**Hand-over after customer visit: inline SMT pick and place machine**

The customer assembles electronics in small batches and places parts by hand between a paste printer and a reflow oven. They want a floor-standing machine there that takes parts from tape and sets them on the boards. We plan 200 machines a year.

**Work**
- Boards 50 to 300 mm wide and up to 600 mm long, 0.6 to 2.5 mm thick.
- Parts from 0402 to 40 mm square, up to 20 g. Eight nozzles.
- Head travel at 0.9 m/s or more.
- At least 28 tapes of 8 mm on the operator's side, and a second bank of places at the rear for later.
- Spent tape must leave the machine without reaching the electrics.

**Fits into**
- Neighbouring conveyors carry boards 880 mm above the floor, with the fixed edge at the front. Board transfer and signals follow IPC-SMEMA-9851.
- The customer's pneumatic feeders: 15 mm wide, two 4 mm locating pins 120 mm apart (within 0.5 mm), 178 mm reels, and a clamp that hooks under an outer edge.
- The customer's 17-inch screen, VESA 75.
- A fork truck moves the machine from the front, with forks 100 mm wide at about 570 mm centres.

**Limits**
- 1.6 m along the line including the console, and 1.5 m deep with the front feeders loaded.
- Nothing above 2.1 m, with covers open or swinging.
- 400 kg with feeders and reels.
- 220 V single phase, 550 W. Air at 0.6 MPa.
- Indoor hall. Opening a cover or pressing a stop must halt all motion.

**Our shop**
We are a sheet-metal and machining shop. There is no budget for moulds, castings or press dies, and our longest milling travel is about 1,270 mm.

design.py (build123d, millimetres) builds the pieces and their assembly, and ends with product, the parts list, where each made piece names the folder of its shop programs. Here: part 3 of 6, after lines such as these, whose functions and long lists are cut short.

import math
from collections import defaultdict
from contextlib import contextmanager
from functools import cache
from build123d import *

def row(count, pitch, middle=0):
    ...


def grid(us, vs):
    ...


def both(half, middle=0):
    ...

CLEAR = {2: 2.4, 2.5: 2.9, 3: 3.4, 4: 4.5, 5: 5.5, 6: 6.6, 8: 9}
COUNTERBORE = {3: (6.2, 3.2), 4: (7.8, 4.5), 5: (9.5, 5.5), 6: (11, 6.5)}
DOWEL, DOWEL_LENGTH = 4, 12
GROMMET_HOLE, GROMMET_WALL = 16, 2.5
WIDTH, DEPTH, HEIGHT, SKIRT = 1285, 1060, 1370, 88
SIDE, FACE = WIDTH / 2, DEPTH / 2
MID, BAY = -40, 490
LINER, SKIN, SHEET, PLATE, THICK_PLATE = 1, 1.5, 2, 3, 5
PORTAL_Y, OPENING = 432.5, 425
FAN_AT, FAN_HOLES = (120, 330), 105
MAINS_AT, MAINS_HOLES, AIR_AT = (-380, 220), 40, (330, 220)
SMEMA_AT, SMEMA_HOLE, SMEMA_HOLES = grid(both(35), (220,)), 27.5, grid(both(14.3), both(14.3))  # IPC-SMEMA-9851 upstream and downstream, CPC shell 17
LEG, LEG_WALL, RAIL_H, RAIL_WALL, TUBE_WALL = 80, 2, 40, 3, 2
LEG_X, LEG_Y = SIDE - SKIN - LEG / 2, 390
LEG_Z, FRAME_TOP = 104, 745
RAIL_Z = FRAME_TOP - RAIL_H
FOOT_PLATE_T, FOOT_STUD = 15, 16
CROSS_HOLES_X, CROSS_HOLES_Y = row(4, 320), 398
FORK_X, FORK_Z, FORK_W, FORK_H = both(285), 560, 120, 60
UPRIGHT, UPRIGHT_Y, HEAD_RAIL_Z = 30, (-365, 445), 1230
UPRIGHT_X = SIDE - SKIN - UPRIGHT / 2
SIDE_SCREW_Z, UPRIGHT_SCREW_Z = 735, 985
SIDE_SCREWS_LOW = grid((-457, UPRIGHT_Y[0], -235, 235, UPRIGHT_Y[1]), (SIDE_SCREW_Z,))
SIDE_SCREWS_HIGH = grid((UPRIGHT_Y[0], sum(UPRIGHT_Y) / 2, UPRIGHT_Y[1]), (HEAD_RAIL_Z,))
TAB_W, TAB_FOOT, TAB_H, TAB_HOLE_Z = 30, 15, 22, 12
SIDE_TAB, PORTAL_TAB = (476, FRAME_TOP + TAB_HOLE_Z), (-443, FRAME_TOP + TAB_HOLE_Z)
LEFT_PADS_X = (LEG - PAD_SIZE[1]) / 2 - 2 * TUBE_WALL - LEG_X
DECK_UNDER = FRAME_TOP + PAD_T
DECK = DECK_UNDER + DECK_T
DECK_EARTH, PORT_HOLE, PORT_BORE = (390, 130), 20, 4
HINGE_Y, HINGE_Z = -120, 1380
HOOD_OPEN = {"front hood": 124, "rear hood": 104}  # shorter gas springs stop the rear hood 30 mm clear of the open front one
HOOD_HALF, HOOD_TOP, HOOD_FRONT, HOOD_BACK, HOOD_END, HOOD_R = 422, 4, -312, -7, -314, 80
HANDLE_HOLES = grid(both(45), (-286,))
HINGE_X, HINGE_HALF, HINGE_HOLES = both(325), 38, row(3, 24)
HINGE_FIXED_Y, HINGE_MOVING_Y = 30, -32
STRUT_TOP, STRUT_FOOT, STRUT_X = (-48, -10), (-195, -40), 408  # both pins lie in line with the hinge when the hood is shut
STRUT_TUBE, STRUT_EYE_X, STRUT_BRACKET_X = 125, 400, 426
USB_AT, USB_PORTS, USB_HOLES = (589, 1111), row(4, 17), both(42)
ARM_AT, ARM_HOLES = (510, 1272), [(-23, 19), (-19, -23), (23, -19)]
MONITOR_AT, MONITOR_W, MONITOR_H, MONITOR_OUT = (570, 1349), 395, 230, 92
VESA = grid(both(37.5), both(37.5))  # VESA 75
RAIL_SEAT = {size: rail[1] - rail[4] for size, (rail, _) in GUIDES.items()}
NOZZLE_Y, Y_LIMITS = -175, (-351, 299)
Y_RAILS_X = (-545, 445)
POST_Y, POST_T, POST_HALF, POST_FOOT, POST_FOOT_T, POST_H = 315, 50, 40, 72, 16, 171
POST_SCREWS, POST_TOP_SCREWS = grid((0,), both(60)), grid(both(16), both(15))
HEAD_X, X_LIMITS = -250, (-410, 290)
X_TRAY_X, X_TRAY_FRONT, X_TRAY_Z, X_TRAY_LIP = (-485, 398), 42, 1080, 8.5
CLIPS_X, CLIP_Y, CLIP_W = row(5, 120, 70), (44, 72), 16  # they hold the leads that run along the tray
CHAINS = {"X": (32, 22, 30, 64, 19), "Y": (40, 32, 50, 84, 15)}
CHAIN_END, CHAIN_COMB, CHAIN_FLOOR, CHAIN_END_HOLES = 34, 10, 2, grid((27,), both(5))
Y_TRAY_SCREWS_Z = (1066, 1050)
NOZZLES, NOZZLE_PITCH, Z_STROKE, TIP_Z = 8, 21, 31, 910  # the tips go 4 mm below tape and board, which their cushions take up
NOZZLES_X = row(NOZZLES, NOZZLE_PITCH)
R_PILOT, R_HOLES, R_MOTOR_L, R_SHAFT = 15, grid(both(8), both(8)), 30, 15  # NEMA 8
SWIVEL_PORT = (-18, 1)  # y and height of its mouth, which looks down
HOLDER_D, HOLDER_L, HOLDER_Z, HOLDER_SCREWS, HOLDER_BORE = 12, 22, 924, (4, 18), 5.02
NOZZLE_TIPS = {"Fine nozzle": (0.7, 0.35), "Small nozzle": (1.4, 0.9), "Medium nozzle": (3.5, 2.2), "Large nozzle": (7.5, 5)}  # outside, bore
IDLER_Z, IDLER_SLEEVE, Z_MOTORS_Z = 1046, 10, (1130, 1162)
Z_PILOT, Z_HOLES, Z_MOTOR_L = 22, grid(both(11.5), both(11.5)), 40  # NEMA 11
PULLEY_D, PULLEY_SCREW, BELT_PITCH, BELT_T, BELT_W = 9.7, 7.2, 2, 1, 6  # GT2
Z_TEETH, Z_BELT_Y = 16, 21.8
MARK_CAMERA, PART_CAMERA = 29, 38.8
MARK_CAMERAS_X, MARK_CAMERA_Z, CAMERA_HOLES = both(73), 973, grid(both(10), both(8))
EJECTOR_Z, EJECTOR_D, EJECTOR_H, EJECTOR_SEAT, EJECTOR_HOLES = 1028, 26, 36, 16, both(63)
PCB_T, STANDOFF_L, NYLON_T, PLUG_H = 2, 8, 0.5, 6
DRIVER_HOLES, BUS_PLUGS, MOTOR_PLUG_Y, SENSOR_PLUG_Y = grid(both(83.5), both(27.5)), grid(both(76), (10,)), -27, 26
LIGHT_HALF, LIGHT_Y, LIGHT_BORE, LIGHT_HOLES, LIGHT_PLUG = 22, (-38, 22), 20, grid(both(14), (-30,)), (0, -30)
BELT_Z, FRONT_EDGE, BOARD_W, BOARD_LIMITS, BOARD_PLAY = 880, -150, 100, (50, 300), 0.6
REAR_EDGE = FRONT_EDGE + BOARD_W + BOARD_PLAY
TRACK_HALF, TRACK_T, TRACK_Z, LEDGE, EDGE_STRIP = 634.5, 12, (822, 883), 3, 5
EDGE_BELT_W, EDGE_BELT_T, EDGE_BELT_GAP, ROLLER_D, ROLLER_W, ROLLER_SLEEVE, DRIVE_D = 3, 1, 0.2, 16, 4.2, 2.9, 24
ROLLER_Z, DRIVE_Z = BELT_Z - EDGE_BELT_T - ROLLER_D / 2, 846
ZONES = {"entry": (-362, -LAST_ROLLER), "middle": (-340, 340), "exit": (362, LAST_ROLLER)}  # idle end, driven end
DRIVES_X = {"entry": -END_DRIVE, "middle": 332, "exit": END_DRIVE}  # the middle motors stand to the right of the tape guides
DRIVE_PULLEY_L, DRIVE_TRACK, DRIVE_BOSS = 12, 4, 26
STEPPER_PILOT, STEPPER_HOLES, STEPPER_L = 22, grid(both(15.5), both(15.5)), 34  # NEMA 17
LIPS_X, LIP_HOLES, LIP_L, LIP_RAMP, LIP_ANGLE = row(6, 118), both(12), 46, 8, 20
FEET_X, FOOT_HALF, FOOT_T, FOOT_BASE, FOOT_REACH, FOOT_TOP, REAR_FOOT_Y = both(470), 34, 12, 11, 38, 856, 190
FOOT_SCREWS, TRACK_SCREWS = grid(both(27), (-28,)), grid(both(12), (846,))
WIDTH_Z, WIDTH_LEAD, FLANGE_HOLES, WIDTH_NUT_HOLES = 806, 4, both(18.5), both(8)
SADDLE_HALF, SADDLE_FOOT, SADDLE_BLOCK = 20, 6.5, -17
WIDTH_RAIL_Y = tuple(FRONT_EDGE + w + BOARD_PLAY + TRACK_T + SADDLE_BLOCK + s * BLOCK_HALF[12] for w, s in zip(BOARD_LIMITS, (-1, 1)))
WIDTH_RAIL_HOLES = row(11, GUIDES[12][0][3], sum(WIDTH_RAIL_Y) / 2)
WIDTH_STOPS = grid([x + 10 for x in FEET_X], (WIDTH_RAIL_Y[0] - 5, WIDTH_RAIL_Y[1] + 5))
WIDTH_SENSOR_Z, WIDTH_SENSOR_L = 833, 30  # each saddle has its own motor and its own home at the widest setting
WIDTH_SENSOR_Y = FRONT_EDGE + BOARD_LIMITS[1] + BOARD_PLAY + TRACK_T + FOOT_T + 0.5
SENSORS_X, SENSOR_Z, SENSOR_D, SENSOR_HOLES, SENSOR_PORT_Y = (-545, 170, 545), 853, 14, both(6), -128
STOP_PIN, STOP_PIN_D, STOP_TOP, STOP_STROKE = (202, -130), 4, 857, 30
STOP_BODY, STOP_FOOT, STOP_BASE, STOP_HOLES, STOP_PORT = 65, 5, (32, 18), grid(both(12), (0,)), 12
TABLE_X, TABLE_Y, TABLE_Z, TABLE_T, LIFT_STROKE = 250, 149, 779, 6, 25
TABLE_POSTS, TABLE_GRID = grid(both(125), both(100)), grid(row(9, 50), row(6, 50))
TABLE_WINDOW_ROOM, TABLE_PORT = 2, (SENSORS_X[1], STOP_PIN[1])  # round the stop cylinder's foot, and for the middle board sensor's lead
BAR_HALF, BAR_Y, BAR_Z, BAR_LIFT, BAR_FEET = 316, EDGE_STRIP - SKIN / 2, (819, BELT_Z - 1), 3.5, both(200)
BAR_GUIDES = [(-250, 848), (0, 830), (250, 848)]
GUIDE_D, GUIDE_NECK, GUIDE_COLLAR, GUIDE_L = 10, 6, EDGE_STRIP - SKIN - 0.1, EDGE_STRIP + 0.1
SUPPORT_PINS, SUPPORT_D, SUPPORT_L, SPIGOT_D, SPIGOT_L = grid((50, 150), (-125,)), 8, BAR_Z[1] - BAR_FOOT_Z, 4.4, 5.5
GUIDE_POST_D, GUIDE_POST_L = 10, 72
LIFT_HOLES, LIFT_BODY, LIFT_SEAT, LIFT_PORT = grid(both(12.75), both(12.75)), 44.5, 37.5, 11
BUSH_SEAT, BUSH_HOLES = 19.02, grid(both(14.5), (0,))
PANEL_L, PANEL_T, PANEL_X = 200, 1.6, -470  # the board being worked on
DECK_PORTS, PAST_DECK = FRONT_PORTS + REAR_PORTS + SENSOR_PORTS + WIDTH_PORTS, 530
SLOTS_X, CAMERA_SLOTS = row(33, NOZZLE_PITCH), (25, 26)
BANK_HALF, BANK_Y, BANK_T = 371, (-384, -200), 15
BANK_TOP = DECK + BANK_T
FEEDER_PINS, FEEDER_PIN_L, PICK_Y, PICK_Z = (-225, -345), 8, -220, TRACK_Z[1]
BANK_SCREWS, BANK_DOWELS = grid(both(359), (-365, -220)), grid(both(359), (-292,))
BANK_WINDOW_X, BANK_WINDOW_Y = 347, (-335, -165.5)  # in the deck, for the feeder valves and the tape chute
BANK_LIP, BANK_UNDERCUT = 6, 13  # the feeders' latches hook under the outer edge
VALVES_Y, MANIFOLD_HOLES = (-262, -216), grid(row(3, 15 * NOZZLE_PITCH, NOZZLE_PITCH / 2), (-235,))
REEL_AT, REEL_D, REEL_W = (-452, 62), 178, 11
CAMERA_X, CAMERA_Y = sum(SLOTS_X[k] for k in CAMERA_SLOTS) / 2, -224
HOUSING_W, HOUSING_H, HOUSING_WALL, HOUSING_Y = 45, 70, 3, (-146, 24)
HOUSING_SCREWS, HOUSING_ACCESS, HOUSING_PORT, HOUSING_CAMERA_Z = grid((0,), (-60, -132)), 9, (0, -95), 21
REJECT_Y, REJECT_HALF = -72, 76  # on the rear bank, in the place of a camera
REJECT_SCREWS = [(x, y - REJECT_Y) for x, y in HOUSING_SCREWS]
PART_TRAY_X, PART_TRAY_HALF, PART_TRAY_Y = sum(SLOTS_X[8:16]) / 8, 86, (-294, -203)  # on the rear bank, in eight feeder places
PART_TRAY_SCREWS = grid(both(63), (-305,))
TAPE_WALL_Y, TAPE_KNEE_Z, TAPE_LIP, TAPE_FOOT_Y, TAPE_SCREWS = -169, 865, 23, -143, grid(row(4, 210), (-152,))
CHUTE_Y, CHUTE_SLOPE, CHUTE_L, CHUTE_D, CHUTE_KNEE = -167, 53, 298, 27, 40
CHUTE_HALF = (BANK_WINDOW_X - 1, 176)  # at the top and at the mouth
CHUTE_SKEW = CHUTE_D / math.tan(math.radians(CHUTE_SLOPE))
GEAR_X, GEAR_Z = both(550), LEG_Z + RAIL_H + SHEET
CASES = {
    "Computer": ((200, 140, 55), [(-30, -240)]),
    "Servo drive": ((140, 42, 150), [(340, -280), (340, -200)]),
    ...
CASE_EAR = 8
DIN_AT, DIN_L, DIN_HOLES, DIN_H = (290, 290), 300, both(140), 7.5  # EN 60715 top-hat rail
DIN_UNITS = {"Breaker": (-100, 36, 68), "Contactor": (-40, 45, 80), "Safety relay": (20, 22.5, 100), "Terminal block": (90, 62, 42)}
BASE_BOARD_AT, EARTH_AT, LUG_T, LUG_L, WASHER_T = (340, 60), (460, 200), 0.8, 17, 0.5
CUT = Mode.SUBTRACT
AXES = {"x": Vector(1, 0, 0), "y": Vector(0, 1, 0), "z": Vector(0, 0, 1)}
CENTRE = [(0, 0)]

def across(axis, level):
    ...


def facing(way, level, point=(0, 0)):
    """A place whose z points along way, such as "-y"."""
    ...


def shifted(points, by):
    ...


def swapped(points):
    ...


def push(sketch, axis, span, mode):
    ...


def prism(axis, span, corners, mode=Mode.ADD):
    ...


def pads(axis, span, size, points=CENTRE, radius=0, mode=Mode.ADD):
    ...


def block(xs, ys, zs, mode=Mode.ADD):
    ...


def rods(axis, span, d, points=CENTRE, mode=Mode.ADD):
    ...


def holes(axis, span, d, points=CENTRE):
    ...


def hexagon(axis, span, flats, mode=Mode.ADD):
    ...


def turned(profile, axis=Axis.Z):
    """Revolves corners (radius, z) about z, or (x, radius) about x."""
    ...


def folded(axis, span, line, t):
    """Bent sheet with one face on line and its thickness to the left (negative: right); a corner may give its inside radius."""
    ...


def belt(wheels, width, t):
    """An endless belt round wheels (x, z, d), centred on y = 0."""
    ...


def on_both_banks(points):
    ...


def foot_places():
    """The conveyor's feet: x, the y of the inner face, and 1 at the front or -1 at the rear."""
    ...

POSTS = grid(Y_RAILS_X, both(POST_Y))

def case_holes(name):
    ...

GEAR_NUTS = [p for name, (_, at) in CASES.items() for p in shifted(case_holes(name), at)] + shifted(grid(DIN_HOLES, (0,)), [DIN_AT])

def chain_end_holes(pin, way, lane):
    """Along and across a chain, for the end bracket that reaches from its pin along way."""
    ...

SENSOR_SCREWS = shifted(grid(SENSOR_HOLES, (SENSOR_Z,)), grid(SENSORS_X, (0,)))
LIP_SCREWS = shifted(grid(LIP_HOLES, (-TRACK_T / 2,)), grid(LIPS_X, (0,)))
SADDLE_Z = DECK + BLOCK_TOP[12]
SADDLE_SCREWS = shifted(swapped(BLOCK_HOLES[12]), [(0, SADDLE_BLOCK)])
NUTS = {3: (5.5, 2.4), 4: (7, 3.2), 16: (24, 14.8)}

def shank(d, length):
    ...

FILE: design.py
@cache
def make_stepper(frame, length):
    """Its flange is z = 0 and its shaft points down; the socket is on the -y side."""
    pilot, points, screw = {20: (R_PILOT, R_HOLES, 2), 28: (Z_PILOT, Z_HOLES, 2.5), 42: (STEPPER_PILOT, STEPPER_HOLES, 3)}[frame]
    with BuildPart() as motor:
        pads("z", (0, length), (frame, frame), radius=frame / 14)
        pads("z", (length / 4, 3 * length / 4), (frame, frame), mode=CUT)
        pads("z", (length / 4, 3 * length / 4), (frame, frame), radius=frame / 6)  # the stack
        rods("z", (-1.5, 0), pilot)
        pads("y", (-frame / 2 - 3, 0), (9, 4), [(0, length - 4)])
        holes("z", (0, 2.5 if frame == 20 else 4.5), screw, points)
        holes("z", (-1.5, length if frame == 20 else length - 2), 5.1)
    return motor.part


@cache
def make_air_swivel():
    y, mouth = SWIVEL_PORT
    with BuildPart() as swivel:
        rods("z", (0, 14), 10)
        rods("y", (y, 0), 6, [(0, 8)])
        rods("z", (mouth, 12), 7, [(0, y)])
        holes("z", (0, 5), 5.1)
        holes("z", (0, 10), 2.5)
        holes("y", (y, 0), 2, [(0, 8)])
        holes("z", (mouth, 10), 2.5, [(0, y)])
    return swivel.part


@cache
def make_nozzle(name):
    """The tip springs back 5 mm inside its shank; the plunger's ball sits in the shank's groove."""
    (tip, bore), seat = (d / 2 for d in NOZZLE_TIPS[name]), HOLDER_Z - TIP_Z
    groove, top = seat + HOLDER_SCREWS[0], seat + 11.3
    stem = [(2.5, seat), (2.5, groove - 1), (2.1, groove - 0.5), (2.1, groove + 0.5), (2.5, groove + 1), (2.5, top - 0.8), (2.1, top)]
    with BuildPart() as nozzle:
        turned([(bore, 0), (tip, 0), (max(tip, 2.2), 9), (6, 9), (6, 10), (3.5, 11), (3.5, seat), *stem, (1, top), (1, 8), (bore, 4)])
    return nozzle.part


def toothed_wheel(bore):
    """A flanged GT2 wheel about z, centred on its belt."""
    rods("z", both(3.5), PULLEY_D)
    with BuildSketch(across("z", -3.5)) as gaps:
        with PolarLocations(PULLEY_D / 2, Z_TEETH):
            Circle(0.55)
    push(gaps, "z", both(3.5), CUT)
    rods("z", (3.5, 4.5), PULLEY_D + 3.3)
    rods("z", (-4.5, -3.5), PULLEY_D + 3.3)
    holes("z", both(4.5), bore)


@cache
def make_toothed_pulley(bore):
    with BuildPart() as pulley:
        toothed_wheel(bore)
        rods("z", (4.5, 10), PULLEY_D + 3.3)
        holes("z", (4.5, 10), bore)
        holes("y", (0, 9), 3, [(0, PULLEY_SCREW)])
    return pulley.part


@cache
def make_toothed_idler():
    with BuildPart() as idler:
        toothed_wheel(5.7)
    return idler.part


@cache
def make_roller():
    """Its screw's head lies in its recess."""
    r, flange, hub = ROLLER_D / 2, ROLLER_W - 0.8, ROLLER_SLEEVE - 2 * EDGE_BELT_GAP
    with BuildPart() as roller:
        turned([(2.85, 0), (r, 0), (r, flange), (r + 0.8, flange), (r + 0.8, ROLLER_W), (4, ROLLER_W), (4, hub), (2.85, hub)])
    return roller.part


@cache
def make_z_belt(motor_z):
    """Its teeth are left plain"""
    with BuildPart() as loop:
        belt([(0, z, PULLEY_D) for z in (IDLER_Z, motor_z)], BELT_W, BELT_T)
    return loop.part


@cache
def make_edge_belt(zone):
    """Stretched 1.5 % over its wheels, which tensions it."""
    idle, driven = ZONES[zone]
    with BuildPart() as loop:
        belt([(idle, ROLLER_Z, ROLLER_D), (DRIVES_X[zone], DRIVE_Z, DRIVE_D), (driven, ROLLER_Z, ROLLER_D)], EDGE_BELT_W, EDGE_BELT_T)
    return loop.part


@cache
def make_motor_lead_screw():
    """Its thread is left plain"""
    root = FRONT_EDGE - TRACK_T
    with BuildPart() as screw:
        rods("y", (root, REAR_FOOT_Y - 1), 8)
        rods("y", (root - FOOT_T - STEPPER_L + 3, root), 5)
    return screw.part


@cache
def make_lead_nut():
    with BuildPart() as nut:
        rods("y", (-3.5, 0), 22)
        rods("y", (0, 11), 10)
        holes("y", (-3.5, 11), 8.1)
        holes("y", (-3.5, 0), CLEAR[3], grid(WIDTH_NUT_HOLES, (0,)))
    return nut.part


@cache
def make_flange_bearing():
    with BuildPart() as housing:
        prism("y", (0, 4), [(-33, 0, 5.5), (0, -16, 12), (33, 0, 5.5), (0, 16, 12)])
        rods("y", (0, 7), 24)
        holes("y", (0, 7), 12.1)
        holes("y", (0, 4), CLEAR[4], grid(FLANGE_HOLES, (0,)))
    return housing.part


RING_SCREW = 9.5


@cache
def make_flange_bearing_ring():
    with BuildPart() as ring:
        rods("y", (0, 12), 12)
        holes("y", (0, 12), 8)
        holes("z", (0, 6), 3, [(0, RING_SCREW)])
    return ring.part


@cache
def make_linear_bush():
    with BuildPart() as bush:
        rods("z", (0, 6), 40)
        rods("z", (-23, 0), 19)
        holes("z", (-23, 6), GUIDE_POST_D)
        holes("z", (0, 6), CLEAR[4], BUSH_HOLES + swapped(BUSH_HOLES))
    return bush.part


@cache
def make_lift_cylinder():
    """It hangs under the deck, at z = 0."""
    with BuildPart() as cylinder:
        pads("z", (-LIFT_BODY, 0), (36, 36), radius=3)
        holes("z", (4 - LIFT_BODY, 0), 10.1)
        holes("z", (-LIFT_BODY, 0), CLEAR[5], LIFT_HOLES)
        holes("z", (-LIFT_BODY, -LIFT_SEAT), 9, LIFT_HOLES)
    return cylinder.part


LIFT_TOP = TABLE_Z - DECK_UNDER


@cache
def make_lift_rod():
    with BuildPart() as rod:
        rods("z", (4 - LIFT_BODY, LIFT_TOP), 10)
        holes("z", (LIFT_TOP - 7, LIFT_TOP), 5)
    return rod.part


@cache
def make_stop_cylinder():
    """It stands on the deck, over the hole by which its two tubes come."""
    with BuildPart() as cylinder:
        pads("z", (0, STOP_FOOT), STOP_BASE, radius=3)
        pads("z", (0, STOP_BODY), (15, 15), radius=1.5)
        holes("z", (10, STOP_BODY), STOP_PIN_D + 0.1)
        holes("z", (0, STOP_FOOT), CLEAR[4], STOP_HOLES)
    return cylinder.part


@cache
def make_board_sensor():
    with BuildPart() as sensor:
        block(both(10), (0, SENSOR_D), both(6))
        rods("z", (6, 7), 5, [(0, SENSOR_D - 3.5)])
        holes("y", (0, SENSOR_D), CLEAR[3], grid(SENSOR_HOLES, (0,)))
    return sensor.part


@cache
def make_camera(size):
    """It looks down; it is screwed on by its -y side."""
    with BuildPart() as camera:
        pads("z", both(15), (size, size), radius=1.5)
        rods("z", (-37, -15), 18)
        holes("z", (-37, -35), 13)
        holes("y", (-size / 2, 5 - size / 2), 3, CAMERA_HOLES)
    return camera.part

@cache
def make_ejector_block():
    with BuildPart() as ejectors:
        block(both(NOZZLES * NOZZLE_PITCH / 2), (-EJECTOR_SEAT, 0), both(EJECTOR_H / 2))
        pads("y", (-EJECTOR_D, 0), (13, EJECTOR_H), grid(NOZZLES_X, (0,)))  # valve, filter and vacuum sensor
        holes("y", (-EJECTOR_D, 0), CLEAR[3], grid(EJECTOR_HOLES, (0,)))
    return ejectors.part


def chain_plates(name, start, end, pin, outer):
    """A pair of side plates with a round end at pin: the outer pair of a joint has its eyes, the inner pair its pins."""
    _, height, width, _, _ = CHAINS[name]
    for side in (1, -1):
        span = tuple(side * (width / 2 - inset) for inset in ((2.3, 0) if outer else (4.8, 2.5)))
        block((start, end), span, both(height / 2))
        rods("y", span, height, [(pin, 0)])
        if not outer:
            rods("y", (span[1], side * width / 2), 6, [(pin, 0)])


def chain_walls(name, start, end):
    _, height, width, _, _ = CHAINS[name]
    for side in (1, -1):
        block((start, end), (side * (width / 2 - 4.8), side * width / 2), both(height / 2))


@cache
def make_chain_link(name):
    pitch, height, width, _, _ = CHAINS[name]
    clear, inside = height / 2 + 0.5, width / 2 - 5
    with BuildPart() as link:
        chain_plates(name, 5, clear, 0, True)
        chain_plates(name, pitch - clear, pitch - 5, pitch, False)
        chain_walls(name, clear, pitch - clear)
        for bar in ((-height / 2, CHAIN_FLOOR - height / 2), (height / 2 - CHAIN_FLOOR, height / 2)):
            block((6, pitch - 6), both(inside), bar)
            block((clear, pitch - clear), both(width / 2), bar)
        holes("y", both(width / 2), 6.3)
    return link.part


@cache
def make_chain_end(name, moving):
    _, height, width, _, _ = CHAINS[name]
    way, clear = (1 if moving else -1), height / 2 + 0.5
    floor = (way * height / 2, way * (height / 2 - CHAIN_FLOOR))
    with BuildPart() as end:
        chain_plates(name, way * 5, way * clear, 0, moving)
        chain_walls(name, way * clear, way * CHAIN_END)
        block((way * clear, way * CHAIN_END), both(width / 2), floor)
        for y in row(int(width / 7), 7):  # the comb, to which each cable is tied; the ties are left off
            block((way * CHAIN_END, way * (CHAIN_END + CHAIN_COMB)), both(1.5, y), floor)
            block((way * (CHAIN_END + CHAIN_COMB - 2), way * (CHAIN_END + CHAIN_COMB)), both(2.5, y), floor)
        holes("z", floor, CLEAR[3], chain_end_holes(0, way, 0))
        if moving:
            holes("y", both(width / 2), 6.3)
    return end.part


@cache
def make_cable_clip():
    (front, back), high = CLIP_Y, X_TRAY_LIP
    with BuildPart() as clip:
        prism("x", both(CLIP_W / 2), [(front, 0), (back, 0), (back, high, 2), (front, high), (front, high - 1.4), (back - 1.5, high - 1.4, 0.5), (back - 1.5, 1), (front, 1)])
    return clip.part


# ---------------------------------------------------------------- Bought feeders, fittings and electrical units


FEEDER_EDGE = BANK_Y[0] - FEEDER_PINS[0]


@cache
def make_feeder():
    """A pneumatic 8 mm tape feeder, from its inner locating pin; its toe lies against the edge of the bank."""
    edge, tape = FEEDER_EDGE, PICK_Z - BANK_TOP
    body = [(22, 0), (22, tape), (-105, tape), (-150, 116), (-205, 116), (-205, 135), (-300, 135), (-300, 30), (-245, 28), (-200, 4), (edge - 6, 4), (edge - 6, -BANK_LIP), (edge, -BANK_LIP), (edge, 0)]
    cheek = [(-300, 128), (-453, 146, 4), (-464, 45), (-417, -14), (-460, -60), (-300, 30)]
    with BuildPart() as feeder:
        prism("x", both(6), body)
        prism("x", both(4), [(22, tape), (22, tape + 8), (17, tape + 8), (12, tape)])  # tape guide latch
        rods("x", both(7.5), 44, [(-14, 76), (-180, 86)])  # sprocket and film peeler
        prism("x", both(6), [(-52, 22), (-140, 22), (-140, 48), (-52, 66)], CUT)
        holes("x", both(7.5), 12, [(-14, 76), (-180, 86), (-100, 84), (-205, 34)])
        prism("x", (-7.5, -6), cheek)
        block((-7.5, 6), (-300, -293), (30, 128))
        prism("x", both(7.5), [(-522, 5), (-460, -60), (-380, -15), (-380, 11)])  # the cradle for the reel
        holes("x", (-6, 7.5), REEL_D, [REEL_AT])
        rods("z", (-FEEDER_PIN_L, 0), DOWEL - 0.02, [(0, y - FEEDER_PINS[0]) for y in FEEDER_PINS])
    return feeder.part


@cache
def make_feeder_latch():
    """The hook of the toggle clamp, which goes in under the bank's lip and pulls with 300 N; its linkage is left off"""
    back, tip, under = FEEDER_EDGE - 14, FEEDER_EDGE + BANK_UNDERCUT - 1, -BANK_LIP - 5
    with BuildPart() as latch:
        prism("x", both(5), [(back, 4), (back, under, 4), (tip, under, 1), (tip, -BANK_LIP - 0.5), (tip - 2, -BANK_LIP), (back + 8, -BANK_LIP), (back + 8, 4)])
    return latch.part


@cache
def make_feeder_handle():
    label = [(-300, 144), (-384, 152), (-384, 159), (-424, 166), (-424, 154), (-384, 146), (-300, 135)]
    arch = [(-140, 116), (-174, 151, 40), (-255, 162, 50), *label, (-280, 135), (-252, 149, 35), (-180, 139, 30), (-160, 116)]
    with BuildPart() as handle:
        prism("x", both(6), arch)
    return handle.part


@cache
def make_reel():
    """IEC 60286-3: 178 mm reel with a 13 mm hub hole, full of 8 mm tape."""
    with BuildPart() as reel:
        rods("x", both(REEL_W / 2), REEL_D)
        holes("x", both(REEL_W / 2 - 1.3), REEL_D)
        with BuildSketch(across("x", -REEL_W / 2)) as windows:
            with PolarLocations(55, 3):
                RectangleRounded(38, 30, 8)
        push(windows, "x", both(REEL_W / 2), CUT)
        rods("x", both(REEL_W / 2 - 1.3), REEL_D - 14)
        holes("x", both(REEL_W / 2), 13)
    return reel.part


@cache
def make_feeder_valves():
    with BuildPart() as valves:
        block(both(BANK_WINDOW_X - 5), VALVES_Y, (-12, 0))
        pads("z", (-46, -12), (10, 16), grid(SLOTS_X, (VALVES_Y[0] + 12,)))
        holes("z", (-12, 0), CLEAR[4], MANIFOLD_HOLES)
    return valves.part


@cache
def make_work_board():
    with BuildPart() as board:
        pads("z", (0, PANEL_T), (PANEL_L, BOARD_W), radius=2)
    return board.part


@cache
def make_levelling_foot():
    with BuildPart() as foot:
        turned([(0, 6), (44, 6), (44, 11), (18, 26), (FOOT_STUD / 2, 26), (FOOT_STUD / 2, 130), (0, 130)])
        hexagon("z", (26, 38), 24)
    return foot.part


@cache
def make_hinge_leaf(fixed):
    """The fixed leaf has the pin and the outer knuckles."""
    roof, skin = HEIGHT + SHEET - HINGE_Z, HOOD_TOP - SKIN
    with BuildPart() as leaf:
        if fixed:
            block(both(HINGE_HALF), (6, 42), (roof, roof + 5))
            for span in ((-HINGE_HALF, -15), (15, HINGE_HALF)):
                rods("x", span, 10)
                block(span, (0, 6), (roof + 2, roof + 5))
            rods("x", both(15), 5)
            holes("z", (roof, roof + 5), 4, grid(HINGE_HOLES, (HINGE_FIXED_Y,)))
        else:
            block(both(HINGE_HALF), (-45, -6), (skin - 4, skin))
            rods("x", both(14.8), 10)
            block(both(14.8), (-6, 0), (skin - 4, skin))
            holes("x", both(15), 5.1)
            holes("z", (skin - 4, skin), CLEAR[4], grid(HINGE_HOLES, (HINGE_MOVING_Y,)))
    return leaf.part


def strut_top(angle):
    """The hood's end of a gas spring, from the hinge axis."""
    return Vector(0, *STRUT_TOP).rotate(Axis.X, -angle)


STRUT_OPEN = {hood: (strut_top(angle) - Vector(0, *STRUT_FOOT)).length for hood, angle in HOOD_OPEN.items()}
STRUT_EYES = {"tube": HOOD_HALF - THICK_PLATE - STRUT_EYE_X, "rod": STRUT_BRACKET_X - STRUT_EYE_X}


def strut_eye(kind, side):
    span = (side * (STRUT_EYE_X - STRUT_X + 0.2), side * (STRUT_EYE_X - STRUT_X + STRUT_EYES[kind] - 0.2))
    rods("x", span, 14)
    holes("x", span, 8.1)


@cache
def make_strut_tube():
    with BuildPart() as cylinder:
        rods("z", (12, STRUT_TUBE), 15)
        rods("z", (5, 12), 8)
        holes("z", (16, STRUT_TUBE - 4), 12.1)
        holes("z", (16, STRUT_TUBE), 6.1)
        strut_eye("tube", 1)
    return cylinder.part


@cache
def make_strut_rod(hood):
    piston = STRUT_OPEN[hood] - STRUT_TUBE + 4
    with BuildPart() as rod:
        rods("z", (-piston, -5), 6)
        rods("z", (-piston - 5, -piston), 12)
        strut_eye("rod", 1)
    return rod.part


@cache
def make_strut_pin(kind):
    length = STRUT_EYES[kind]
    with BuildPart() as pin:
        turned([(0, length + 5), (6.5, length + 5), (6.5, length), (4, length), (4, 0), *shank(5, THICK_PLATE)])
        hexagon("z", (length + 2, length + 5), 4, CUT)
    return pin.part


@cache
def make_handle():
    (left, _), (right, _) = HANDLE_HOLES
    with BuildPart() as handle:
        folded("z", both(8), [(left - 7, 0), (left - 7, -62, 10), (right + 7, -62, 10), (right + 7, 0)], 14)
        fillet([e for e in handle.edges() if abs(abs(e.center().Z) - 8) < 1e-6 and e.center().Y < -1], 4)
        holes("y", (-14, 0), 6, [(left, 0), (right, 0)])
    return handle.part


@cache
def make_panel_device(kind):
    """What shows of a 22 mm panel device, standing on z = 0, with its threaded neck behind."""
    head = {
        "stop": [(14, 0), (14, 10), (9, 10), (9, 16), (15, 16), (15, 24), (10, 29), (0, 30)],
        "button": [(14, 0), (14, 4), (10, 4), (10, 6), (0, 6)],
        "isolator": [(29, 0), (29, 8), (26, 12), (0, 12)],
        "air": [(14, 0), (14, 6), (8, 6), (8, 18), (4, 18), (4, 6), (0, 6)],
        "tower": [(27, 0), (27, 6), (26, 6), (26, 8), (28, 8), (28, 141), (27, 141), (27, 143), (28, 143), (28, 147), (24, 150), (0, 150)],
    }[kind]
    with BuildPart() as device:
        turned([(0, -14), (11, -14), (11, 0), *head])
        if kind == "isolator":
            pads("z", (12, 24), (12, 54), radius=4)
        if kind == "tower":
            pads("y", (-28, -20), (14, 2), grid((-12,), row(3, 4, 30)), mode=CUT)  # the buzzer's slots
    return device.part


@cache
def make_contact_block():
    with BuildPart() as contacts:
        pads("z", (0, 28), (32, 32), radius=4)
        holes("z", (0, 15), 22)
    return contacts.part


@cache
def make_usb_hub():
    with BuildPart() as hub:
        pads("y", (0, 22), (26, 96), radius=3)
        pads("y", (0, 10), (13, 6), grid((0,), USB_PORTS), mode=CUT)
        holes("y", (0, 7), 3, grid((0,), USB_HOLES))
    return hub.part


@cache
def make_monitor_arm():
    head = (MONITOR_AT[0] - ARM_AT[0], MONITOR_AT[1] - ARM_AT[1])
    with BuildPart() as arm:
        rods("y", (-5, 0), 74)
        rods("y", (-62, -5), 24)
        prism("y", (-61, -43), shifted([(-7, 5), (7, -5)], CENTRE) + shifted([(7, -5), (-7, 5)], [head]))
        rods("y", (3 - MONITOR_OUT, -42), 24, [head])
        pads("y", (-MONITOR_OUT, 3 - MONITOR_OUT), (92, 92), [head], radius=6)
        holes("y", (-5, 0), CLEAR[4], ARM_HOLES)
        holes("y", (-MONITOR_OUT, 3 - MONITOR_OUT), CLEAR[4], shifted(VESA, [head]))
    return arm.part


@cache
def make_monitor():
    with BuildPart() as monitor:
        pads("y", (-38, -20), (MONITOR_W, MONITOR_H), radius=5)
        pads("y", (-20, 0), (260, 150), radius=16)
        pads("y", (-38, -35), (MONITOR_W - 28, MONITOR_H - 34), [(0, 4)], mode=CUT)
        holes("y", (-8, 0), 4, VESA)
    return monitor.part


KEYBOARD_D = 122


@cache
def make_keyboard():
    with BuildPart() as keyboard:
        pads("z", (0, 9), (330, KEYBOARD_D), radius=5)
        pads("z", (9, 12), (16, 16), grid(row(16, 19.5), row(5, 19, 9.5)))
        pads("z", (9, 12), (16, 16), grid([x for x in row(16, 19.5) if abs(x) > 60], (-47.5,)))
        pads("z", (9, 12), (113, 16), [(0, -47.5)])
    return keyboard.part


@cache
def make_mouse():
    with BuildPart() as mouse:
        with BuildSketch() as half:
            Ellipse(52, 31)
            split(bisect_by=Plane.XZ, keep=Keep.BOTTOM)
        revolve(half.sketch, Axis.X, 180)
    return mouse.part


@cache
def make_case(name):
    """An electrical or air unit with two mounting ears, and ribs or vents on top."""
    length, width, height = CASES[name][0]
    with BuildPart() as case:
        pads("z", (0, height), (length, width), radius=2)
        pads("z", (0, 2), (length + 4 * CASE_EAR, 24), radius=2)
        pads("z", (height - 3, height), (3, width - 16), grid(row(int(length / 20), 8), (0,)), mode=CUT)
        holes("z", (0, 2), CLEAR[4], case_holes(name))
    return case.part


@cache
def make_earth_lug():
    barrel = (LUG_L / 2, LUG_L)
    with BuildPart() as lug:
        rods("z", (0, LUG_T), 8.5)
        block(both(2), (0, LUG_L), (0, LUG_T))
        rods("y", barrel, 4.8, [(0, 2.5)])
        holes("y", barrel, 3.2, [(0, 2.5)])
        holes("z", (0, LUG_T), 4.3)
    return lug.part


@cache
def make_grommet(hole, wall, rim=GROMMET_WALL):
    """Its groove takes a wall that stands on z = 0."""
    bore, neck, lip = hole / 2 - rim, hole / 2, hole / 2 + 1.2
    with BuildPart() as grommet:
        turned([(bore, -2), (neck, -2), (lip, 0), (neck, 0), (neck, wall), (lip + 1, wall), (lip + 1, wall + 2, 1.5), (bore, wall + 2)])
    return grommet.part


@cache
def make_din_rail():
    with BuildPart() as rail:
        prism("x", both(DIN_L / 2), [(-13.5, 0), (13.5, 0), (13.5, DIN_H - 1), (17.5, DIN_H - 1), (17.5, DIN_H), (12.5, DIN_H), (12.5, 1), (-12.5, 1), (-12.5, DIN_H), (-17.5, DIN_H), (-17.5, DIN_H - 1), (-13.5, DIN_H - 1)])
        holes("z", (0, 1), CLEAR[4], grid(DIN_HOLES, (0,)))
    return rail.part


@cache
def make_din_unit(name):
    _, width, height = DIN_UNITS[name]
    side = [(17.5, 0), (17.5, -1), (17, -1), (18.5, -4), (42, -4), (42, height - 18), (22, height - 18), (22, height)]
    with BuildPart() as unit:
        prism("x", both(width / 2), side + [(-u, v) for u, v in side[::-1]])
    return unit.part


@cache
def make_fan():
    with BuildPart() as fan:
        pads("y", (0, 25), (120, 120), radius=6)
        holes("y", (0, 25), 114)
        rods("y", (2, 23), 44)
        with BuildSketch(across("y", 20)) as spokes:
            with PolarLocations(39, 7):
                Rectangle(40, 14)
        push(spokes, "y", (20, 23), Mode.ADD)
        holes("y", (0, 25), CLEAR[4], grid(both(FAN_HOLES / 2), both(FAN_HOLES / 2)))
    return fan.part


@cache
def make_mains_inlet():
    with BuildPart() as inlet:
        pads("y", (-3, 0), (50, 24), radius=6)
        pads("y", (0, 22), (27.4, 19.8), radius=2)
        pads("y", (-3, 14), (24, 16), radius=2, mode=CUT)
        holes("y", (-3, 0), CLEAR[3], grid(both(MAINS_HOLES / 2), (0,)))
    return inlet.part


@cache
def make_smema_socket():
    with BuildPart() as socket:
        pads("y", (-2.5, 0), (36.5, 36.5), radius=4)
        rods("y", (-15, 12), SMEMA_HOLE - 0.5)
        holes("y", (-15, -4), 22)
        holes("y", (-2.5, 0), CLEAR[3], SMEMA_HOLES)
    return socket.part


# ---------------------------------------------------------------- The order of assembly, which also places every copy

UP, DOWN, FRONT, BACK, LEFT, RIGHT = (0, 0, 1), (0, 0, -1), (0, -1, 0), (0, 1, 0), (-1, 0, 0), (1, 0, 0)
HERE = Location()
BAY_AT, BEAM, HEAD = Pos(MID, 0, 0), Pos(0, NOZZLE_Y, 0), Pos(HEAD_X, NOZZLE_Y, 0)
TURNED = Rot(0, 0, 180)
places, bodies, benches = defaultdict(list), defaultdict(list, frame=[]), [[]]
joins, joints, couples, followers, stops, loops, springs, drives, tools, cables = ([] for _ in range(10))
earth_lugs = {}


def point(at, *local):
    return [round(v, 4) for v in (at * Pos(*local)).position]


def toward(at, way):
    return [round(v, 6) for v in (at * Pos(way)).position - at.position]


def copy(name, at, body="frame"):
    places[name].append(at)
    bodies[body].append(f"{name}-{len(places[name])}")
    return bodies[body][-1]


def step(copies, way=UP, travel=60, at=HERE, **how):
    """The copies go in together, from way as seen in at; a path is a list of such moves."""
    if "path" in how:
        how["path"] = [toward(at, move) for move in how["path"]]
    benches[-1].append({"put": list(copies), **(how or {"from": toward(at, way), "travel": travel})})
    return list(copies)


def put(name, at, spots=(HERE,), way=UP, travel=60, body="frame", **how):
    return step([copy(name, at * place, body) for place in spots], way, travel, at, **how)


@contextmanager
def group(name, way=UP, travel=60, at=HERE, **how):
    benches.append([])
    yield
    steps = benches.pop()
    benches[-1].append({"group": name, "steps": steps})
    step([f"@{name}"], way, travel, at, **how)


def insert(name, at, way, level, points, body="frame", travel=30, behind=False, onward=()):
    """Copies that stand on a face which looks along way; they come from that side, or from behind it, and by the moves onward from outside."""
    heading = AXES[way[1]] * int(way[0] + "1") * (-1 if behind else 1)
    how = {"path": [tuple(heading * travel), *onward]} if onward else {}
    return put(name, at, [facing(way, level, p) for p in points], tuple(heading), travel, body, **how)


def screws(size, at, way, level, points, body="frame", kind="Screw", onward=()):
    return insert(f"{kind} {size}", at, way, level, points, body, float(size.split("x")[1]) + 5, onward=onward)


def buttons(size, at, way, level, points, body="frame"):
    return screws(size, at, way, level, points, body, "Button screw")


def join(how, first, second):
    joins.extend([a, b, how] for a in first for b in second)


def weld(name, at, spots, way, *onto, body="frame", travel=60):
    """Each copy is welded to its own copy of every list in onto, or to the only one."""
    new = put(name, at, spots, way, travel, body)
    for others in onto:
        joins.extend([a, others[k % len(others)], "weld"] for k, a in enumerate(new))
    return new


def dowels(at, points, host, body="frame"):
    join("press", insert("Dowel", at, "+z", -DOWEL_LENGTH / 2, points, body), host)


def clinch_nuts(d, at, way, level, points, host, body="frame"):
    join("press", insert(f"Clinch nut M{d}", at, way, level, points, body), host)


def rivet_nuts(d, at, way, level, points, host):
    join("crimp", insert(f"Rivet nut M{d}", at, way, level, points, travel=20), host)


def earth_lug(name, at, body="frame"):
    """It lies on a bare face at z = 0 of at, and points along y."""
    put("Earth lug", at, travel=20, body=body)
    put("Spring washer", at * Pos(0, 0, LUG_T), travel=20, body=body)
    earth_lugs[name] = at * Pos(0, LUG_L - 4, 2.5)


def earth_stud(name, at, sheet, host, body="frame"):
    """A stud of its own in a sheet whose inner face is z = 0 of at."""
    join("press", insert("Stud M4x10", at, "+z", -sheet, CENTRE, body, behind=True), host)
    earth_lug(name, at, body)
    put("Nut M4", at * Pos(0, 0, LUG_T + WASHER_T), travel=20, body=body)


def joint(name, kind, on, at, axis, moves=None, **more):
    joints.append({"name": name, "type": kind, "on": on, "moves": moves or name, "at": point(at), "axis": toward(at, axis), **more})


def drive(name, motor, rated, peak, speed):
    drives.append({"joint": name, "by": list(motor[:2]), "rated": round(rated, 3), "peak": round(peak, 3), "speed": speed, "brake": False})


def lying(origin, along, top):
    return Location(Plane(origin, x_dir=along, z_dir=top))


def panel_tab(at, rail):
    rivet_nuts(4, at, "-y", 0, [(0, TAB_HOLE_Z)], weld("Panel tab", at, [HERE], UP, [rail]))


def build_frame():
    corners, rail_z = grid(both(LEG_X), both(LEG_Y)), RAIL_Z + RAIL_H / 2
    sides = (HERE, TURNED)
    with group("frame"):
        bottom, legs = [], []
        for side in sides:
            with group(f"frame end {len(bottom) + 1}", FRONT, at=side):
                bottom += put("Cross rail", side, [Pos(0, -LEG_Y, LEG_Z + RAIL_H / 2)])
                for x, way in zip(both(LEG_X), (LEFT, RIGHT)):
                    legs += weld("Leg", side, [Pos(x, -LEG_Y, LEG_Z)], way, bottom[-1:])
                    weld("Foot plate", side, [Pos(x, -LEG_Y, LEG_Z)], DOWN, legs[-1:])
                fork = weld("Fork bearer", side, [Pos(0, -LEG_Y - (LEG - RAIL_H) / 2, FORK_Z + (FORK_H + RAIL_H) / 2)], FRONT, legs[-2:-1], legs[-1:], travel=100)
            if side is HERE:
                first_fork = fork
                low = weld("Bearer", HERE, [Pos(x, 0, LEG_Z + RAIL_H / 2) for x in both(LEG_X + (LEG - RAIL_H) / 2)], BACK, legs)
        joins.extend([tie, leg, "weld"] for tie, leg in zip(low, legs[:1:-1]))
        weld("Fork pocket", BAY_AT, [Pos(x, 0, FORK_Z) for x in FORK_X], DOWN, first_fork, fork)
        rails = weld("Side rail", HERE, [side * Pos(-LEG_X, 0, rail_z) for side in sides], UP, legs[::2], legs[:0:-2])
        top = weld("Cross rail", HERE, [side * Pos(0, -LEG_Y, rail_z) for side in sides], UP, rails[:1], rails[1:])
        bearer = weld("Bearer", HERE, [Pos(Y_RAILS_X[1], 0, rail_z)], UP, top[:1], top[1:])
        for side, rail in zip(sides, top):
            weld("Deck pad", side, [Pos(x, -CROSS_HOLES_Y, FRAME_TOP) for x in CROSS_HOLES_X], UP, [rail])
            for x in both(PORTAL_TAB[0]):
                panel_tab(BAY_AT * side * Pos(x, SHEET - PORTAL_Y, FRAME_TOP), rail)
        for x, rail in ((LEFT_PADS_X, rails[:1]), (Y_RAILS_X[1], bearer)):
            weld("Deck pad", HERE, [Pos(x, y, FRAME_TOP) * Rot(0, 0, 90) for y in row(3, POST_Y)], UP, rail)
        for side, rail in zip(sides, rails):
            uprights = weld("Upright", side, [Pos(-UPRIGHT_X, y, FRAME_TOP) for y in UPRIGHT_Y], UP, [rail])
            head = weld("Head rail", side, [Pos(-UPRIGHT_X, 0, HEAD_RAIL_Z)], UP, uprights[:1], uprights[1:])
            rivet_nuts(4, side, "-x", SKIN - SIDE, SIDE_SCREWS_LOW, [rail])
            rivet_nuts(4, side, "-x", SKIN - SIDE, SIDE_SCREWS_HIGH, head)
            panel_tab(side * Pos(SKIN - SIDE, SIDE_TAB[0], FRAME_TOP) * Rot(0, 0, -90), rail)
            for y, upright in zip(UPRIGHT_Y, uprights):
                rivet_nuts(4, side, "-x", SKIN - SIDE, [(y, UPRIGHT_SCREW_Z)], [upright])
                if side is TURNED:
                    rivet_nuts(4, side, "+x", UPRIGHT / 2 - UPRIGHT_X, grid((y,), Y_TRAY_SCREWS_Z), [upright])
        for level, pair in ((LEG_Z + RAIL_H, bottom), (FRAME_TOP, top)):
            for side, rail in zip(sides, pair):
                rivet_nuts(6, side, "+z", level, grid(CROSS_HOLES_X, (-CROSS_HOLES_Y,)), [rail])
        for k, (x, y) in enumerate(corners, 1):
            with group(f"foot {k}", DOWN):
                at = Pos(x, y, 0) * sides[y > 0]
                step([copy("Levelling foot", at), copy("Foot pad", at)])
                put("Nut M16", at * Pos(0, 0, LEG_Z - FOOT_PLATE_T - NUTS[16][1]), travel=80)


def driver_board(at, body):
    put("Driver board", at, travel=30, body=body)
    screws("M3x8", at, "+z", PCB_T, DRIVER_HOLES, body)


def build_electrics():
    at = Pos(0, 0, GEAR_Z)
    with group("gear plate", path=[(0, 0, 20), (0, -900, 0)]):
        plate = put("Gear plate", at)
        join("press", insert("Standoff", at, "+z", -SHEET, shifted(DRIVER_HOLES, [BASE_BOARD_AT]), behind=True), plate)
        clinch_nuts(4, at, "-z", -SHEET, GEAR_NUTS, plate)
        for name, (_, where) in CASES.items():
            put(name, at, [Pos(*p) for p in where], travel=180)
            screws("M4x6", at, "+z", 2, shifted(case_holes(name), where))
        rail = put("DIN rail", at * Pos(*DIN_AT))
        screws("M4x6", at * Pos(*DIN_AT), "+z", 1, grid(DIN_HOLES, (0,)))
        for name, (x, _, _) in DIN_UNITS.items():
            join("snap", put(name, at * Pos(*DIN_AT) * Pos(x, 0, DIN_H)), rail)
        driver_board(at * Pos(*BASE_BOARD_AT, STANDOFF_L - SHEET), "frame")
        earth_stud("supply", at * Pos(*EARTH_AT), SHEET, plate)
    for y in both(CROSS_HOLES_Y):
        screws("M6x16", at, "+z", 0, grid(CROSS_HOLES_X, (y,)), onward=[(0, y / 2, 0)])


def build_tape_chute(name, side):
    at, end = side * Pos(0, CHUTE_Y, DECK + LINER) * Rot(CHUTE_SLOPE, 0, 0), CHUTE_L + CHUTE_SKEW
    with group(name, at=at, path=[(0, end + 10, 0), tuple(Vector(0, 0, 500).rotate(Axis.X, -CHUTE_SLOPE))]):
        floor = put("Chute floor", at)
        walls = weld("Chute side", at, [HERE, Pos(LINER - sum(CHUTE_HALF), -end, CHUTE_D) * Rot(180, 0, 0)], UP, floor)
        weld("Chute lid", at, [Pos(0, 0, CHUTE_D)], UP, walls[:1], walls[1:])
    put("Tape guide", side * Pos(0, 0, DECK + LINER))
    screws("M4x10", side, "+z", DECK + LINER + SKIN, TAPE_SCREWS)


def build_deck():
    at, under = Pos(0, 0, DECK), Pos(0, 0, DECK_UNDER)
    with group("deck", travel=560):
        deck = put("Deck", under)
        dowels(at, on_both_banks(BANK_DOWELS) + POSTS, deck)
        join("snap", insert("Deck grommet", under, "+z", 0, DECK_PORTS), deck)
        cylinder = step([copy("Lift cylinder", under), copy("Lift piston", under, "table")], DOWN)
        screws("M5x45", under, "-z", -LIFT_SEAT, LIFT_HOLES)
        earth_lug("deck", under * Pos(*DECK_EARTH) * Rot(180, 0, 0))
        screws("M4x10", under, "-z", -LUG_T - WASHER_T, [DECK_EARTH])
    drive("table", cylinder, 157, 188, 100)  # at 0.5 and 0.6 MPa
    buttons("M6x30", at, "+z", 0, grid(CROSS_HOLES_X, both(CROSS_HOLES_Y)))
    build_tape_chute("front tape chute", BAY_AT)
    build_tape_chute("rear tape chute", BAY_AT * TURNED)
    posts = put("Post", at, [Pos(*p) for p in POSTS])
    screws("M8x25", at, "+z", POST_FOOT_T, shifted(POST_SCREWS, POSTS))
    for place, post in zip(POSTS, posts):
        dowels(at * Pos(0, 0, POST_H), [place], [post])
    for k, bank in enumerate((BAY_AT * at, BAY_AT * TURNED * at)):
        with group(f"feeder bank {k + 1}", travel=80):
            put("Feeder bank", bank)
            put("Feeder valves", bank, way=DOWN)
            screws("M4x20", bank, "-z", -12, MANIFOLD_HOLES)
        screws("M6x16", bank, "+z", BANK_T - COUNTERBORE[6][1], BANK_SCREWS)
    box = BAY_AT * TURNED * Pos(CAMERA_X, CAMERA_Y + REJECT_Y, BANK_TOP)
    put("Reject box", box)
    screws("M4x10", box, "+z", SKIN, REJECT_SCREWS)
    tray = BAY_AT * TURNED * Pos(PART_TRAY_X, 0, BANK_TOP)
    put("Part tray", tray)
    screws("M4x10", tray, "+z", SHEET, PART_TRAY_SCREWS)
    housing = BAY_AT * Pos(CAMERA_X, CAMERA_Y, BANK_TOP)
    with group("upward camera"):
        shell = put("Camera housing", housing * Pos(0, 0, HOUSING_H / 2))
        join("snap", insert("Camera grommet", housing, "-z", HOUSING_WALL, [HOUSING_PORT]), shell)
        put("Part camera", housing, [Pos(HOUSING_WALL + (PART_CAMERA - HOUSING_W) / 2, 0, HOUSING_CAMERA_Z) * Rot(0, 0, -90) * Rot(0, 180, 0)], BACK)
        buttons("M3x6", housing, "-x", -HOUSING_W / 2, shifted(CAMERA_HOLES, [(0, HOUSING_CAMERA_Z)]))
        insert("Nylon washer", housing, "+z", HOUSING_H, LIGHT_HOLES)
        put("Light board", housing * Pos(0, 0, HOUSING_H + NYLON_T))
        buttons("M3x6", housing, "+z", HOUSING_H + NYLON_T + PCB_T, LIGHT_HOLES)
    screws("M4x10", housing, "+z", HOUSING_WALL, HOUSING_SCREWS)
    join("snap", insert("Light grommet", housing, "+z", HOUSING_H - HOUSING_WALL, HOUSING_SCREWS[:1]), shell)


def build_support_table():
    at, table = Pos(0, 0, DECK), Pos(0, 0, TABLE_Z)
    insert("Linear bush", at, "+z", 0, TABLE_POSTS)
    screws("M4x12", at, "+z", 6, shifted(BUSH_HOLES, TABLE_POSTS))
    with group("support table", travel=80):
        plate = put("Support table", table, body="table")
        join("snap", insert("Table grommet", table, "+z", 0, [TABLE_PORT], "table"), plate)
        put("Guide post", table, [Pos(*p, -GUIDE_POST_L) for p in TABLE_POSTS], DOWN, body="table")
        screws("M6x16", table, "+z", TABLE_T, TABLE_POSTS, "table")
    screws("M5x12", table, "+z", TABLE_T, CENTRE, "table")
    join("rests", insert("Support pin", table, "+z", TABLE_T, SUPPORT_PINS, "table"), plate)
    joint("table", "slide", "frame", table, UP, range=[0, LIFT_STROKE])
    stop = at * Pos(*STOP_PIN)
    cylinder = step([copy("Stop cylinder", stop), copy("Stop pin", stop, "stop pin")])
    screws("M4x12", stop, "+z", STOP_FOOT, STOP_HOLES)
    joint("stop pin", "slide", "frame", stop, UP, range=[0, STOP_STROKE])
    drive("stop pin", cylinder, 39, 47, 100)

def build_conveyor_rail(side, at, body):
    """One rail with its three belts, each on two rollers and a driven pulley."""
    inward, belt_y = Pos(0, EDGE_BELT_GAP, 0) * Rot(-90, 0, 0), EDGE_BELT_GAP + EDGE_BELT_W / 2
    put("Conveyor rail", at, body=body)
    for zone, ends in ZONES.items():
        name = f"{side} belt {zone if side == 'front' else {'entry': 'exit', 'exit': 'entry'}.get(zone, zone)}"
        other_seat = (side, zone) == ("rear", "middle")
        axis = at * Pos(-DRIVES_X[zone] if other_seat else DRIVES_X[zone], 0, DRIVE_Z)
        flange = axis * Pos(0, -TRACK_T, 0) * Rot(90, 0, 0)
        motor = step([copy("Belt motor", flange, body), copy("Belt motor shaft", flange, name)], FRONT, 40, at)
        screws("M3x12", axis, "+y", -COUNTERBORE[3][1], STEPPER_HOLES, body)
        pulley = put("Drive pulley", axis, [inward], BACK, 30, name)
        screws("M3x10", axis, "+z", 12.5, [(0, EDGE_BELT_GAP + (DRIVE_TRACK + DRIVE_PULLEY_L) / 2)], name, "Set screw")
        joint(name, "hinge", body, axis, BACK if side == "front" else FRONT)
        drive(name, motor, 0.25, 0.3, 1400)
        wheels = []
        for k, x in enumerate(ends, 1):
            hub = at * Pos(x, 0, ROLLER_Z)
            wheels += step([copy("Roller", hub * inward, f"{name} roller {k}"), copy("Roller sleeve", hub * Rot(-90, 0, 0), body)], BACK, 30, at)[:1]
            buttons("M3x10", hub, "+y", ROLLER_SLEEVE, CENTRE, body)
            joint(f"{name} roller {k}", "hinge", body, hub, BACK if side == "front" else FRONT)
        kind, turn = "Middle belt" if zone == "middle" else "End belt", TURNED if zone == "entry" or other_seat else HERE
        (loop,) = put(kind, at, [Pos(0, belt_y, 0) * turn], body=body, in_place="wound")  # every belt is endless and is looped over its wheels
        couples.extend({"follows": f"{name} roller {k}", "drive": name, "between": [wheel, pulley[0]], "belt": loop} for k, wheel in enumerate(wheels, 1))
    clamp, lane = f"{side} clamp", at * Pos(0, BAR_Y, 0) * (HERE if side == "front" else TURNED)
    guides = insert("Clamp guide", at, "+y", 0, BAR_GUIDES, body)
    (bar,) = step([copy("Clamp bar", lane, clamp)], BACK, 30, at)
    insert("Washer M4", at, "+y", GUIDE_L, BAR_GUIDES, body)
    buttons("M4x16", at, "+y", GUIDE_L + 0.8, BAR_GUIDES, body)
    joint(clamp, "slide", body, at * Pos(BAR_GUIDES[0][0], BAR_Y, BAR_GUIDES[0][1]), UP, range=[0, BAR_LIFT])
    stops.extend({"joint": clamp, "at": end, "between": [bar, guides[0]]} for end in (0, BAR_LIFT))
    followers.append({"joint": clamp, "between": [bar, "Support table-1"], "toward": -1})
    put("Rail lip", at, [Pos(x, 0, TRACK_Z[1]) for x in LIPS_X], body=body)
    buttons("M3x6", at, "+z", TRACK_Z[1] + SKIN, LIP_SCREWS, body)


def build_width_screw(x, body):
    """Its motor stands on the front foot; the rear foot has its bearing and the saddle's home sensor."""
    axis, saddle_y = Pos(x, 0, WIDTH_Z), REAR_EDGE + TRACK_T
    saddle, (front_foot, rear_foot) = Pos(x, saddle_y, SADDLE_Z), (Pos(x, y, DECK) * (HERE if side > 0 else TURNED) for u, y, side in foot_places() if u == x)
    with group(body, travel=120):
        put("Rail foot", front_foot)
        flange = axis * Pos(0, FRONT_EDGE - TRACK_T - FOOT_T, 0) * Rot(90, 0, 0) * TURNED
        motor = step([copy("Width motor", flange), copy("Width motor screw", axis, body)], FRONT, 400)
        screws("M3x12", axis, "+y", FRONT_EDGE - TRACK_T - COUNTERBORE[3][1], STEPPER_HOLES)
        with group(f"{body} saddle", BACK, 260):
            put("Width saddle", saddle, body="width")
            (nut,) = put("Width motor nut", axis * Pos(0, saddle_y, 0), way=FRONT, body="width")
            screws("M3x10", axis, "-y", saddle_y - 3.5, grid(WIDTH_NUT_HOLES, (0,)), "width")
        with group(f"{body} rear foot", BACK):
            put("Rail foot", rear_foot)
            bearing, sensor = axis * Pos(0, REAR_FOOT_Y, 0) * TURNED, [(x, WIDTH_SENSOR_Z)]
            step([copy("Flange bearing", bearing), copy("Flange bearing ring", bearing, body)], FRONT, 20)
            screws("M4x12", bearing, "+y", 4, grid(FLANGE_HOLES, (0,)))
            insert("Width home sensor", HERE, "+y", WIDTH_SENSOR_Y, sensor, travel=40)
            insert("Sensor nut", HERE, "-y", REAR_FOOT_Y, sensor)
            insert("Sensor nut", HERE, "+y", REAR_FOOT_Y + FOOT_T, sensor)
        screws("M3x3", bearing, "+z", 7, [(0, RING_SCREW)], body, "Set screw")
    screws("M3x10", saddle, "+z", SADDLE_FOOT, SADDLE_SCREWS, "width")
    for foot in (front_foot, rear_foot):
        screws("M5x20", foot, "+z", FOOT_BASE, FOOT_SCREWS)
    joint(body, "hinge", "frame", axis, BACK)
    couples.append({"follows": body, "drive": "width", "ratio": -360 / WIDTH_LEAD, "between": [motor[1], nut], "unit": True})
    return motor


def build_conveyor():
    deck, front, rear = Pos(0, 0, DECK), Pos(0, FRONT_EDGE, 0), Pos(0, REAR_EDGE, 0)
    saddle_y, rail_y = REAR_EDGE + TRACK_T, sum(WIDTH_RAIL_Y) / 2
    put("Width rail", deck, [lying((x, rail_y, 0), BACK, UP) for x in FEET_X])
    screws("M3x10", deck, "+z", RAIL_SEAT[12], grid(FEET_X, WIDTH_RAIL_HOLES))
    blocks = put("Block 12", deck, [lying((x, saddle_y + SADDLE_BLOCK, 0), BACK, UP) for x in FEET_X], FRONT, 110, "width")
    ends = screws("M6x8", deck, "+z", 0, WIDTH_STOPS)
    joint("width", "slide", "frame", deck * Pos(FEET_X[0], saddle_y, 0), BACK, range=[w - BOARD_W for w in BOARD_LIMITS])
    stops.extend({"joint": "width", "at": w - BOARD_W, "between": [blocks[0], end]} for w, end in zip(BOARD_LIMITS, ends))
    motors = [build_width_screw(x, f"{side} width screw") for x, side in zip(FEET_X, ("left", "right"))]
    drive("width", motors[0], 135, 165, 20)  # what each of the two motors gives; they step together
    with group("front rail", travel=100):
        build_conveyor_rail("front", front, "frame")
        put("Board sensor", front, [Pos(x, 0, SENSOR_Z) for x in SENSORS_X], BACK, 30)
        screws("M3x20", front, "+y", SENSOR_D, SENSOR_SCREWS)
    screws("M5x20", front, "-y", -TRACK_T - FOOT_T, shifted(TRACK_SCREWS, grid(FEET_X, (0,))))
    with group("rear rail", travel=100):
        build_conveyor_rail("rear", rear * TURNED, "width")
    screws("M5x20", rear, "+y", TRACK_T + FOOT_T, shifted(TRACK_SCREWS, grid(FEET_X, (0,))), "width")


SERVO_TORQUE, SERVO_PEAK, SERVO_RPM, SCREW_EFFICIENCY = 1.27, 3.8, 3000, 0.9
